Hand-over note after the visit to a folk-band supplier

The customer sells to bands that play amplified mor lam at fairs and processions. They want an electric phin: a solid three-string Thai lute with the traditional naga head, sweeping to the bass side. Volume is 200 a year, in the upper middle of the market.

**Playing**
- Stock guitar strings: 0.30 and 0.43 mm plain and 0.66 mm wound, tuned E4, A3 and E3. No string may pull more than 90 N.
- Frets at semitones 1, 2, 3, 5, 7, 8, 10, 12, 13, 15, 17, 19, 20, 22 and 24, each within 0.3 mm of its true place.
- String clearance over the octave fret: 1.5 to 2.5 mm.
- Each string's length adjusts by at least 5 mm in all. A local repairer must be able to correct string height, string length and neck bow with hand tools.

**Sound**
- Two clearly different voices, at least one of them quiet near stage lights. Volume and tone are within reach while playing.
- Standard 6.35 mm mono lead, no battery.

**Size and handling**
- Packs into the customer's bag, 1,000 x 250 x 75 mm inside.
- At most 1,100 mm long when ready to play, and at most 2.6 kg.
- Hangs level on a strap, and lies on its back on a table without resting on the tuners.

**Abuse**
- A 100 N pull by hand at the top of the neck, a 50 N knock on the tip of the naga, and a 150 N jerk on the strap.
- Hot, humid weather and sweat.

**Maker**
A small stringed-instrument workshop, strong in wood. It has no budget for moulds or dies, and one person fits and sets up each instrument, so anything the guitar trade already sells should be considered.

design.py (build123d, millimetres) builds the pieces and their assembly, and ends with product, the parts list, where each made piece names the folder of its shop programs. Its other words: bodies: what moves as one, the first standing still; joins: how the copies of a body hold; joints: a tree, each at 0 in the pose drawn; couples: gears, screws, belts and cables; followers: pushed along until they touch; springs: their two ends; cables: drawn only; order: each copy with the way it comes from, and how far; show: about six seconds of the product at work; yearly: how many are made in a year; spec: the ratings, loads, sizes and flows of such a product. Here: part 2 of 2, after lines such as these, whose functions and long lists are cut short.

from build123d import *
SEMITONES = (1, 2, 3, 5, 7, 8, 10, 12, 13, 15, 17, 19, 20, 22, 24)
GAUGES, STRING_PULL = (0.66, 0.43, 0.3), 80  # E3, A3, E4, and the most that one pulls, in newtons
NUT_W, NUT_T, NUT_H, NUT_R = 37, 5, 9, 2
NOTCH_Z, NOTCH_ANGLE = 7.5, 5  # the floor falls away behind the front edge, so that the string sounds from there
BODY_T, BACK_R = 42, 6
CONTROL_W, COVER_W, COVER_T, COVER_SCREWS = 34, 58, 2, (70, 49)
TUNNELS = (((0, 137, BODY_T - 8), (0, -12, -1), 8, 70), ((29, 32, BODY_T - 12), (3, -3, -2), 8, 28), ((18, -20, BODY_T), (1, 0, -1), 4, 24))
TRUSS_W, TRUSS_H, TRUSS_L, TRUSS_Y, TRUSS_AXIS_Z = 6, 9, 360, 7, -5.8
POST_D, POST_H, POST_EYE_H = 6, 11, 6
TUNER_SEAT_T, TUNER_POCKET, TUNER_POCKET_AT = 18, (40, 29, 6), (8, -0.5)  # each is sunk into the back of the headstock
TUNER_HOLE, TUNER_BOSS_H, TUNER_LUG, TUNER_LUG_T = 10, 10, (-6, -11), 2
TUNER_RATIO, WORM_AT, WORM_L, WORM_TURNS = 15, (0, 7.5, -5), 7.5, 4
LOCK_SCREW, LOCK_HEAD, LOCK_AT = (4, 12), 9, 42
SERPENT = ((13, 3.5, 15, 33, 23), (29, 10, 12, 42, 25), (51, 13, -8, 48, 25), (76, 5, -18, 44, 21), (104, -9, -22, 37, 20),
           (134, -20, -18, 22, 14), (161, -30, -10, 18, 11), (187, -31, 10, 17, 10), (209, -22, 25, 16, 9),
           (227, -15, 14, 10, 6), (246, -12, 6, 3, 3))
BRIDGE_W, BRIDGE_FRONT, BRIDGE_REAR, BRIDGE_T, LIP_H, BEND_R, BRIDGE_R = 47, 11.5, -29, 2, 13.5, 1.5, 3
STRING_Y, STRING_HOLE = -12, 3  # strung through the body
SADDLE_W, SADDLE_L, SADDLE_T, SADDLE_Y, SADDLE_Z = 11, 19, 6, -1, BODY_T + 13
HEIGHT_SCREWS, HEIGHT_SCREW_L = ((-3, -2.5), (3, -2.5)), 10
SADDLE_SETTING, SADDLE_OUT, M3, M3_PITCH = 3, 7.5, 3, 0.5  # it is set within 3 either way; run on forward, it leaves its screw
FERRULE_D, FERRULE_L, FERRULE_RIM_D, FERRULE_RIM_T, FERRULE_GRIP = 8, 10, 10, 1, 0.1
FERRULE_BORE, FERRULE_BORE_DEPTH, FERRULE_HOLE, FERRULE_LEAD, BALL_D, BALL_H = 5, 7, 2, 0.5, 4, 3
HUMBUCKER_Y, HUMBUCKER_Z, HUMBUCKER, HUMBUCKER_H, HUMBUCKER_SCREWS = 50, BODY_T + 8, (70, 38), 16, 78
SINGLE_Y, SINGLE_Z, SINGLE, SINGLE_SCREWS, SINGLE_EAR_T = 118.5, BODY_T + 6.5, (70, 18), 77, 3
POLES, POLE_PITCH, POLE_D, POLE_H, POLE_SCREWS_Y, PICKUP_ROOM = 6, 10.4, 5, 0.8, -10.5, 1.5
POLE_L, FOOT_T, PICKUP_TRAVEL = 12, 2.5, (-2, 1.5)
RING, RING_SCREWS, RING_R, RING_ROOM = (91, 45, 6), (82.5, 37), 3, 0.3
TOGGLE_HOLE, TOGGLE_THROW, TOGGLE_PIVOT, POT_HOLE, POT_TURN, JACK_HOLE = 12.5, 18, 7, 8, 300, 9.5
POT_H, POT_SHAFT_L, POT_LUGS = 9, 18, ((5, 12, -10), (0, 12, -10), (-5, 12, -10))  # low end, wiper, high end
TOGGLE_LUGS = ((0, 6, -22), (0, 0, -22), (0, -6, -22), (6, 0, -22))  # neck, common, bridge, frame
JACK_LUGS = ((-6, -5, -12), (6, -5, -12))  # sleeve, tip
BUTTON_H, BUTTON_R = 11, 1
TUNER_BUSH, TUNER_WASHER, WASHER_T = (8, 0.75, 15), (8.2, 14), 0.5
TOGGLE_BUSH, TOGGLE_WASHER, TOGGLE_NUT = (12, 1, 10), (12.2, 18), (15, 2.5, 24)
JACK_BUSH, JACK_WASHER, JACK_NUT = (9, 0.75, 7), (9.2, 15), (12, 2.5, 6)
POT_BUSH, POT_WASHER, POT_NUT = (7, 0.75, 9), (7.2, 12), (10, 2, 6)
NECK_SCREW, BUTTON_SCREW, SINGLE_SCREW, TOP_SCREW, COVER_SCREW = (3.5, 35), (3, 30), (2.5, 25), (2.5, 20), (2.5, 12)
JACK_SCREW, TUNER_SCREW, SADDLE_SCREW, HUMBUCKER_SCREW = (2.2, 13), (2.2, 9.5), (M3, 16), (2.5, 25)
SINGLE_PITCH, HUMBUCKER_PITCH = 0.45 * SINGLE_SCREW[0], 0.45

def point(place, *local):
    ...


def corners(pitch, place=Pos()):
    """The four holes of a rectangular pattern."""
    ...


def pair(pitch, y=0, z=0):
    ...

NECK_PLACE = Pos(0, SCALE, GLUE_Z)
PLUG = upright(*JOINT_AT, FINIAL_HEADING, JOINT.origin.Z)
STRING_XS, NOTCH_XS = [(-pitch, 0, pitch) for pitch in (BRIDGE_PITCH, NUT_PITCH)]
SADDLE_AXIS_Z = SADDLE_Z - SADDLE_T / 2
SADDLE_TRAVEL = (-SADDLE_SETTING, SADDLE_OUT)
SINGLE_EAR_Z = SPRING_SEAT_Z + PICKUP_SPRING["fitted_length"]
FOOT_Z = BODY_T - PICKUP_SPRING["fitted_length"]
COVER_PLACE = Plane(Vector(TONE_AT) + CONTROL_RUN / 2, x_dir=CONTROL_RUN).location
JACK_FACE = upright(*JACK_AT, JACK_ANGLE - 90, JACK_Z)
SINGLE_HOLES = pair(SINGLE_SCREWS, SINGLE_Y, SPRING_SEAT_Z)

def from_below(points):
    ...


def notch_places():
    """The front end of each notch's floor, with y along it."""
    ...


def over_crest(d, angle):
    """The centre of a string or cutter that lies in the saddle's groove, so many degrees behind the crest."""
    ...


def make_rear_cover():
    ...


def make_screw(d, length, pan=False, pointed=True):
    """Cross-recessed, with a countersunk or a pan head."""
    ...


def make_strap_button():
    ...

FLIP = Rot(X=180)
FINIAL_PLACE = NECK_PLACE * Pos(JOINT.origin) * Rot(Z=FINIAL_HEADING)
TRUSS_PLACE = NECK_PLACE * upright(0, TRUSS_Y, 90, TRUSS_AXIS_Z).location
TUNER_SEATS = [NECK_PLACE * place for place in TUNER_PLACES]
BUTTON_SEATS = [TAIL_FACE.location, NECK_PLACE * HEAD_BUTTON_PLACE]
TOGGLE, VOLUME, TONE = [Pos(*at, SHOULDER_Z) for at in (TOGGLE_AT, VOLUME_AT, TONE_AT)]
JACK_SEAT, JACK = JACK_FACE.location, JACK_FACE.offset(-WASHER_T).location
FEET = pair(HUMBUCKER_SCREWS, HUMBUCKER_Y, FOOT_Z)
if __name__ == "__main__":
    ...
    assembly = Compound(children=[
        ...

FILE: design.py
        COVER_PLACE * Pos(Z=COVER_T) * FLIP * make_rear_cover(),  # Rear cover-1
        *[place * make_screw(*COVER_SCREW) for place in from_below(corners(COVER_SCREWS, COVER_PLACE))],  # Cover screw

        *[seat * make_strap_button() for seat in BUTTON_SEATS],  # Strap button
        *[seat * Pos(Z=BUTTON_H) * make_screw(*BUTTON_SCREW) for seat in BUTTON_SEATS],  # Strap screw
    ])


def cable(d, finish, *points, bodies=()):
    """Its first points lie on the bodies that are named, the rest on the frame."""
    points = [Vector(p) for p in points]
    ways = [(b - a).normalized() for a, b in zip([points[0], *points], [*points[1:], points[-1]])]
    return {"d": d, "finish": finish, "through": list(zip([*bodies, *["frame"] * len(points)], points, ways))}


def ball_end(x):
    """The string's own end, which its pull seats in the ferrule"""
    return cable(BALL_D, "brass", (x, STRING_Y, FERRULE_BORE_DEPTH - BALL_H), (x, STRING_Y, FERRULE_BORE_DEPTH))


def string(i, d, x, notch, seat):
    """From its ball, over saddle and nut, and two close turns up round the post to the eye."""
    eye = seat * Pos(Z=TUNER_SEAT_T + POST_EYE_H)
    on_saddle = [over_crest(d, angle) + (x, SADDLE_Y, SADDLE_Z) for angle in (72, 54, 36, 18, 0)]
    in_notch = [point(NECK_PLACE * notch, 0, y, d / 2) for y in (0, NUT_T)]
    turns = [point(eye * Rot(Z=-60 * n), -(POST_D + d) / 2, 0, d * (n / 6 - 2)) for n in range(13)]
    return cable(d, "steel", (x, STRING_Y, FERRULE_BORE_DEPTH), (x, STRING_Y + (STRING_HOLE - d) / 2, BODY_T + BRIDGE_T), *on_saddle, *in_notch,
                 *turns, eye.position, bodies=["frame"] * 2 + [f"saddle {i}"] * len(on_saddle))

def wiring():
    """Pickups > toggle > volume > jack, with the tone pot and capacitor across it. Grounds meet on the volume pot"""
    neck_in, common, bridge_in, frame = [point(TOGGLE, *p) for p in TOGGLE_LUGS]
    low, wiper, high = [point(VOLUME, *p) for p in POT_LUGS]
    sleeve, tip = [point(JACK, *p) for p in JACK_LUGS]
    ground = [point(VOLUME * Rot(Z=50 * i), 5, 0, -POT_H) for i in range(7)]
    between, onward, bridge = [[Vector(mouth) + Vector(way).normalized() * depth * f for f in (0, 0.45, 0.9)] for mouth, way, _, depth in TUNNELS]
    single, humbucker = pair(4, SINGLE_Y - 10, SINGLE_EAR_Z), [(x, HUMBUCKER_Y - 8, HUMBUCKER_Z - HUMBUCKER_H) for x in (22, 26)]

    def wire(colour, start, *way_to_end, on="frame"):
        *way, end = way_to_end
        return cable(1.2, f"{colour} plastic", start, *way, end - (0, 0, 4), end, bodies=[on])

    def lane(points, x, z):
        return [p + (x, 0, z) for p in points]

    def from_jack(x):
        return [point(JACK, x, -7, z) for z in (-18, -30)] + [point(TONE, 10 + x / 2, 10, -21)]

    return [wire("white", single[1], *lane(between[1:] + onward, 1, -1), neck_in, on="single coil"),
            wire("black", single[0], *lane(between[1:] + onward, -1, -1), point(TOGGLE, -12, -4, -20), ground[2], on="single coil"),
            wire("red", humbucker[1], *lane(onward, 1, 1), point(TOGGLE, -10, 5, -22), bridge_in, on="humbucker"),
            wire("black", humbucker[0], *lane(onward, -1, 1), point(TOGGLE, -12, -4, -18), ground[2], on="humbucker"),
            *[wire(colour, start, start - (0, 0, 4), end) for colour, start, end in (
                ("yellow", common, high), ("yellow", high, point(TONE, *POT_LUGS[0])),
                ("black", frame, ground[1]), ("black", low, ground[3]), ("black", point(TONE, 5, 0, -POT_H), ground[6]))],
            wire("black", *bridge, ground[4]),  # its bared end is spread out and clamped under the bridge plate
            wire("white", tip, *from_jack(4), wiper),  # the jack's two are one shielded lead, with slack to draw the jack out
            wire("black", sleeve, *from_jack(-4), ground[5])]


def made(folder, material, finish=None):
    return {"folder": folder, "material": material, "finish": finish or material}


def unit(name, material, finish, grams, *threads):
    return {"bought": name, "material": material, "finish": finish, "grams": grams, "threads": list(threads)}


def thread(male, d, pitch, end, start=0, x=0):
    return {"male": male, "d": d, "pitch": pitch, "from": [x, 0, start], "to": [x, 0, end]}


def copies(name, count):
    return [f"{name}-{i + 1}" for i in range(count)]


def put(way, *names, count=0):
    """One step for each name, all from one way."""
    return [{"put": copies(name, count) if count else [name], "from": way, "travel": 60} for name in names]


def spring(copy, seat, body, end):
    return {"copy": copy, "from": ["frame", seat], "to": [body, end]}


def joint(name, at, axis, **more):
    """Moves the body of the same name: a hinge on the frame, unless more is said."""
    return {"name": name, "type": "hinge", "on": "frame", "moves": name, "at": at, "axis": axis, **more}


def screw_joint(name, at, axis, pitch, travel, **more):
    return joint(name, at, axis, type="screw", pitch=pitch, range=[360 * run / pitch for run in travel], **more)


ABOVE, BELOW, BEHIND, THREE = (0, 0, 1), (0, 0, -1), (0, -1, 0), (1, 2, 3)
FRET_COPIES = [f"Fret {n}-1" for n in SEMITONES]
PANEL_WASHERS = (("Toggle", TOGGLE_WASHER), ("Pot", POT_WASHER), ("Jack", JACK_WASHER))
TUNER_UNIT = f"sealed worm-gear guitar tuner {TUNER_RATIO}:1"
SINGLE_UNIT = "single-coil guitar pickup 6.2 kohm"
POT_UNIT = "potentiometer 500k audio 0.25 W, 6 mm knurled shaft"
TOGGLE_UNIT = "3-way guitar toggle switch"
TRUSS_UNIT = f"two-way guitar truss rod {TRUSS_W} x {TRUSS_H} x {TRUSS_L}"

product = {
    "name": "Electric phin",
    "yearly": 200,
    "pieces": {
        **{name: made(name.lower(), "teak", "#a85a14 varnished teak") for name in ("Body", "Neck", "Finial")},
        "Fingerboard": made("fingerboard", "rosewood", "#34343a oiled rosewood"),
        "Top nut": made("nut", "ABS", "black plastic"),
        **{f"Fret {n}": made(f"fret_{n}", "nickel silver", "polished nickel silver") for n in SEMITONES},
        "Dowel": made("dowel", "steel C45", "nickel"), "Socket": made("socket", "brass C360"),
        "Head plate": made("head_plate", "stainless steel 304"),
        "Neck plate": made("neck_plate", "stainless steel 304"), "Jack plate": made("jack_plate", "stainless steel 304"),
        "Bridge plate": made("bridge_plate", "steel DC01", "#161616 black nickel"), "Saddle": made("saddle", "brass C360", "chrome"),
        "Saddle spring": made("saddle_spring", "stainless steel 304"), "Pickup spring": made("pickup_spring", "stainless steel 304"),
        "Rear cover": made("rear_cover", "ABS", "black plastic"),

        "Ferrule": unit(f"knurled guitar string ferrule {FERRULE_D} x {FERRULE_L}", "brass", "chrome", 3),
        "Strap button": unit("guitar strap button", "brass", "chrome", 6),
        "Pickup ring": unit("flat humbucker mounting ring %g x %g x %g" % RING, "ABS", "black plastic", 8),
        "Knob": unit("skirted guitar knob for a 6 mm 18-spline shaft", "ABS", "#eadfb4 plastic", 3),
        **{f"{name} screw": {"bought": "%s %gx%g" % (kind, *size)} for name, kind, size in (
            ("Neck", "WOOD", NECK_SCREW), ("Bridge", "WOOD", TOP_SCREW), ("Ring", "WOOD", TOP_SCREW), ("Single coil", "WOOD", SINGLE_SCREW),
            ("Cover", "WOOD", COVER_SCREW), ("Strap", "WOOD", BUTTON_SCREW),
            ("Tuner", "TAPPING", TUNER_SCREW), ("Jack plate", "TAPPING", JACK_SCREW))},
        **{f"{name} screw": {"bought": "%s M%gx%g" % (kind, *size), "finish": "nickel"} for name, kind, size in (
            ("Height", "ISO4026", (M3, HEIGHT_SCREW_L)), ("Saddle", "ISO7045", SADDLE_SCREW),
            ("Humbucker", "ISO7045", HUMBUCKER_SCREW), ("Finial", "ISO10642", LOCK_SCREW))},
        "Truss rod": unit(TRUSS_UNIT, "steel", "zinc steel", 45), "Truss nut": unit(TRUSS_UNIT, "steel", "zinc steel", 45),
        "Tuner housing": unit(TUNER_UNIT, "zinc", "chrome", 16, thread(False, *TUNER_BUSH[:2], TUNER_BOSS_H, 1)),
        "Tuner post": unit(TUNER_UNIT, "steel", "chrome", 7), "Tuner key": unit(TUNER_UNIT, "zinc", "chrome", 9),
        "Tuner bush": unit("guitar tuner's threaded bush", "steel", "chrome", 3, thread(True, *TUNER_BUSH[:2], -TUNER_BUSH[2])),
        "Humbucker": unit("covered humbucker guitar pickup 8 kohm", "nickel silver", "chrome", 130, *[
            thread(False, HUMBUCKER_SCREW[0], HUMBUCKER_PITCH, z - FOOT_T, z, x) for x, _, z in pair(HUMBUCKER_SCREWS, 0, FOOT_Z - HUMBUCKER_Z)]),
        "Single coil": unit(SINGLE_UNIT, "ABS", "white plastic", 60), "Pole": unit(SINGLE_UNIT, "steel", "steel", 2),
        "Toggle switch": unit(TOGGLE_UNIT, "steel", "chrome", 16, thread(True, *TOGGLE_BUSH)),
        "Toggle lever": unit(TOGGLE_UNIT, "steel", "black plastic", 3),  # a plated stem under a plastic tip
        "Pot": unit(POT_UNIT, "steel", "zinc steel", 8, thread(True, *POT_BUSH)), "Pot shaft": unit(POT_UNIT, "steel", "zinc steel", 2),
        "Capacitor": unit("film capacitor 22 nF 100 V", "copper", "orange plastic", 0.5),
        "Jack": unit("6.35 mm mono jack socket", "steel", "chrome", 9, thread(True, *JACK_BUSH)),
        **{f"{name} washer": {"bought": "washer %g x %g" % size, "material": "steel", "finish": "chrome"}
           for name, size in (("Tuner", TUNER_WASHER), *PANEL_WASHERS)},
        **{f"{name} lock washer": {"bought": "internal-tooth lock washer %g x %g" % size, "material": "spring steel", "finish": "zinc steel"}
           for name, size in PANEL_WASHERS},
        **{f"{name} nut": unit("panel nut M%gx%g" % size[:2], "steel", "chrome", 1, thread(False, *size[:2], nut[1]))
           for name, size, nut in (("Toggle", TOGGLE_BUSH, TOGGLE_NUT), ("Pot", POT_BUSH, POT_NUT), ("Jack", JACK_BUSH, JACK_NUT))},
    },
    "bodies": {
        "frame": ["Body-1"], "selector": ["Toggle lever-1"], "volume": ["Pot shaft-1", "Knob-1"], "tone": ["Pot shaft-2", "Knob-2"],
        **{f"key {i}": [f"Tuner key-{i}"] for i in THREE}, **{f"post {i}": [f"Tuner post-{i}"] for i in THREE},
        "single coil": ["Single coil-1", *copies("Pole", POLES)], "humbucker": ["Humbucker-1"], "truss": ["Truss nut-1"],
        **{f"{name.lower()} height {i}": [f"{name} screw-{i}"] for name in ("Single coil", "Humbucker") for i in (1, 2)},
        **{f"intonation {i}": [f"Saddle screw-{i}"] for i in THREE},
        # The height screws turn as well, and tip the saddle up or down by 1 at its crest. The string holds them on the plate
        **{f"saddle {i}": [f"Saddle-{i}", f"Height screw-{2 * i - 1}", f"Height screw-{2 * i}"] for i in THREE},
    },
    "joins": [
        *[[name, "Neck-1", "glue"] for name in ("Fingerboard-1", "Top nut-1", "Socket-1", "Head plate-1")],  # epoxy, on degreased wood
        ["Dowel-1", "Finial-1", "glue"],  # it sets while the dowel is locked in its socket, so that the screw's hole lines up
        ["Truss rod-1", "Neck-1", "glue"],  # bedded in silicone, against rattling
        # The frets are pressed home, so that their barbs bite into the slots, and thin glue is wicked in; then all are levelled and dressed
        *[[name, "Fingerboard-1", "glue"] for name in FRET_COPIES],
        *[[name, "Body-1", "press"] for name in copies("Ferrule", 3)],
        ["Knob-1", "Pot shaft-1", "press"], ["Knob-2", "Pot shaft-2", "press"], ["Capacitor-1", "Pot-2", "solder"],
    ],
    "joints": [
        joint("selector", point(TOGGLE, 0, 0, TOGGLE_PIVOT), (1, 0, 0), range=(-TOGGLE_THROW, TOGGLE_THROW),
              holds_by=["Toggle lever-1", "Toggle switch-1"]),
        *[joint(name, pot.position, ABOVE, range=(-POT_TURN / 2, POT_TURN / 2), holds_by=[f"Pot shaft-{i}", f"Pot-{i}"])
          for i, name, pot in ((1, "volume", VOLUME), (2, "tone", TONE))],
        *[joint(f"key {i}", point(seat, *WORM_AT), seat.x_axis.direction, holds_by=[f"Tuner key-{i}", f"Tuner housing-{i}"])
          for i, seat in zip(THREE, TUNER_SEATS)],
        *[joint(f"post {i}", seat.position, ABOVE, holds_by=[f"Tuner post-{i}", f"Tuner housing-{i}"]) for i, seat in zip(THREE, TUNER_SEATS)],
        joint("truss", TRUSS_PLACE.position, (0, 1, 0), range=(-360, 360), holds_by=["Truss nut-1", "Truss rod-1"]),
        *[joint(f"saddle {i}", (x, SADDLE_Y, SADDLE_AXIS_Z), (0, 1, 0), type="slide", range=SADDLE_TRAVEL) for i, x in zip(THREE, STRING_XS)],
        *[screw_joint(f"intonation {i}", (x, BRIDGE_REAR, SADDLE_AXIS_Z), BEHIND, M3_PITCH, SADDLE_TRAVEL, on=f"saddle {i}", comes_out=True)
          for i, x in zip(THREE, STRING_XS)],
        # A pickup's two screws are turned alike: one alone tilts it. They have no stops, and come out if turned on
        joint("single coil", (0, SINGLE_Y, SINGLE_EAR_Z), ABOVE, type="slide", range=PICKUP_TRAVEL),
        joint("humbucker", (0, HUMBUCKER_Y, FOOT_Z), ABOVE, type="slide", range=PICKUP_TRAVEL),
        *[screw_joint(f"single coil height {i}", at, ABOVE, SINGLE_PITCH, PICKUP_TRAVEL) for i, at in enumerate(SINGLE_HOLES, 1)],
        *[screw_joint(f"humbucker height {i}", at, BELOW, HUMBUCKER_PITCH, PICKUP_TRAVEL, on="humbucker",
                      after={f"humbucker height {3 - i}": 360 * run / HUMBUCKER_PITCH}) for i, at, run in zip((1, 2), FEET, PICKUP_TRAVEL)],
    ],
    "couples": [{"follows": f"post {i}", "drive": f"key {i}", "ratio": 1 / TUNER_RATIO, "between": [f"Tuner post-{i}", f"Tuner key-{i}"]}
                for i in THREE],
    "followers": [
        *[{"joint": f"saddle {i}", "between": [f"Saddle screw-{i}", "Bridge plate-1"], "toward": 1} for i in THREE],
        {"joint": "single coil", "between": ["Single coil-1", *copies("Single coil screw", 2)], "toward": 1},
        {"joint": "humbucker", "between": ["Humbucker screw-1", "Pickup ring-1"], "toward": -1},
    ],
    "springs": [
        *[spring(f"Saddle spring-{i}", (x, BRIDGE_REAR + BRIDGE_T, SADDLE_AXIS_Z), f"saddle {i}", (x, SADDLE_Y - SADDLE_L, SADDLE_AXIS_Z))
          for i, x in zip(THREE, STRING_XS)],
        *[spring(f"Pickup spring-{i}", (*p[:2], BODY_T), "humbucker", p) for i, p in enumerate(FEET, 1)],
        *[spring(f"Pickup spring-{i}", p, "single coil", (*p[:2], SINGLE_EAR_Z)) for i, p in enumerate(SINGLE_HOLES, 3)],
    ],
    "cables": [*map(string, THREE, GAUGES, STRING_XS, notch_places(), TUNER_SEATS), *map(ball_end, STRING_XS), *wiring()],
    # The wires are drawn in with their units and soldered before the jack and the cover go on; the strings come last
    "order": [
        {"group": "neck", "steps": [
            {"put": ["Neck-1"]}, {"put": ["Truss rod-1", "Truss nut-1"], "from": ABOVE, "travel": 50},
            *put(ABOVE, "Fingerboard-1", "Top nut-1"), {"put": FRET_COPIES, "from": ABOVE, "travel": 70}, *put(PLUG.z_dir, "Socket-1"), *put(ABOVE, "Head plate-1"),
            *[{"put": [f"Tuner {part}-{i}" for part in ("housing", "post", "key")], "from": BELOW, "travel": 50} for i in THREE],
            *put(ABOVE, "Tuner washer", "Tuner bush", count=3), *put(BELOW, "Tuner screw", count=3)]},
        {"group": "finial", "steps": [{"put": ["Finial-1"]}, *put(-PLUG.z_dir, "Dowel-1")]},
        {"group": "humbucker", "steps": [
            {"put": ["Humbucker-1"]}, *put(ABOVE, "Pickup spring", count=2), *put(ABOVE, "Pickup ring-1"), *put(ABOVE, "Humbucker screw", count=2)]},
        {"group": "jack", "steps": [{"put": ["Jack-1"]}, *put(JACK_FACE.z_dir, "Jack lock washer-1", "Jack plate-1", "Jack washer-1", "Jack nut-1")]},
        {"put": ["Body-1"]}, *put(BELOW, "Ferrule", count=3),
        *put(ABOVE, "@neck"), *put(BELOW, "Neck plate-1"), *put(BELOW, "Neck screw", count=4),
        *put(ABOVE, "Pickup spring-3", "Pickup spring-4"), {"put": ["Single coil-1", *copies("Pole", POLES)], "from": ABOVE, "travel": 50},
        *put(ABOVE, "Single coil screw", count=2), *put(ABOVE, "@humbucker", "Bridge plate-1"), *put(ABOVE, "Ring screw", "Bridge screw", count=4),
        *[step for i in THREE for step in (
            {"group": f"saddle {i}", "steps": [{"put": [f"Saddle-{i}"]}, *put(ABOVE, f"Height screw-{2 * i - 1}", f"Height screw-{2 * i}")]},
            *put(ABOVE, f"@saddle {i}", f"Saddle spring-{i}"), *put(BEHIND, f"Saddle screw-{i}"))],
        *put(BELOW, "Toggle lock washer-1"), *put(BELOW, "Pot lock washer", count=2),
        *[{"put": names, "from": BELOW, "travel": 70}
          for names in (["Toggle switch-1", "Toggle lever-1"], ["Pot-1", "Pot shaft-1"], ["Pot-2", "Pot shaft-2"])],
        *put(ABOVE, "Toggle washer-1", "Toggle nut-1"), *put(ABOVE, "Pot washer", "Pot nut", "Knob", count=2),
        *put(JACK_FACE.z_dir, "@jack"), *put(JACK_FACE.z_dir, "Jack plate screw", count=4),
        *put(BELOW, "Capacitor-1", "Rear cover-1"), *put(BELOW, "Cover screw", count=4),
        *[step for i, seat in enumerate(BUTTON_SEATS, 1) for step in put(seat.z_axis.direction, f"Strap button-{i}", f"Strap screw-{i}")],
        *put(PLUG.z_dir, "@finial"), *put(BELOW, "Finial screw-1"),
    ],
    "show": [
        {"move": {"intonation 1": 720, "intonation 2": 1080, "intonation 3": 1800}, "seconds": 1},
        {"move": {"key 1": 720, "key 2": 540, "key 3": 360}, "seconds": 2},
        {"move": {"selector": -TOGGLE_THROW, "volume": -POT_TURN / 2}, "seconds": 1.5},
        {"move": {"selector": TOGGLE_THROW, "tone": POT_TURN / 2}, "seconds": 1.5},
    ],
    "spec": {
        "size": [None, 1000, None], "grams": 2300,
        "loads": [{"on": "Neck-1", "newtons": 3 * STRING_PULL, "way": BEHIND, "at": point(NECK_PLACE, 0, 0, NOTCH_Z)},
                  {"on": "Saddle-1", "newtons": round(STRING_PULL * 2 ** 0.5), "way": (0, 1, -1)},
                  {"on": "Ferrule-1", "newtons": STRING_PULL, "way": ABOVE},
                  {"on": "Tuner post-1", "newtons": STRING_PULL, "way": BEHIND, "at": point(TUNER_SEATS[0], 0, 0, TUNER_SEAT_T + POST_EYE_H)},
                  {"on": "Neck-1", "newtons": 100, "way": ABOVE, "at": NECK_PLACE.position},
                  {"on": "Finial-1", "newtons": 50, "way": BELOW, "at": point(FINIAL_PLACE, *SERPENT[-1][:2])},
                  {"on": "Strap button-2", "newtons": 150, "way": (-1, 0, 0)}],
        "work": [{"drive": "intonation 1", "by": "hand", "out": "saddle 1", "travel": 2 * SADDLE_SETTING},
                 {"drive": "key 1", "by": "finger", "out": "post 1", "travel": 360 / TUNER_RATIO, "newtons": STRING_PULL * POST_D / 2}],
    },
}
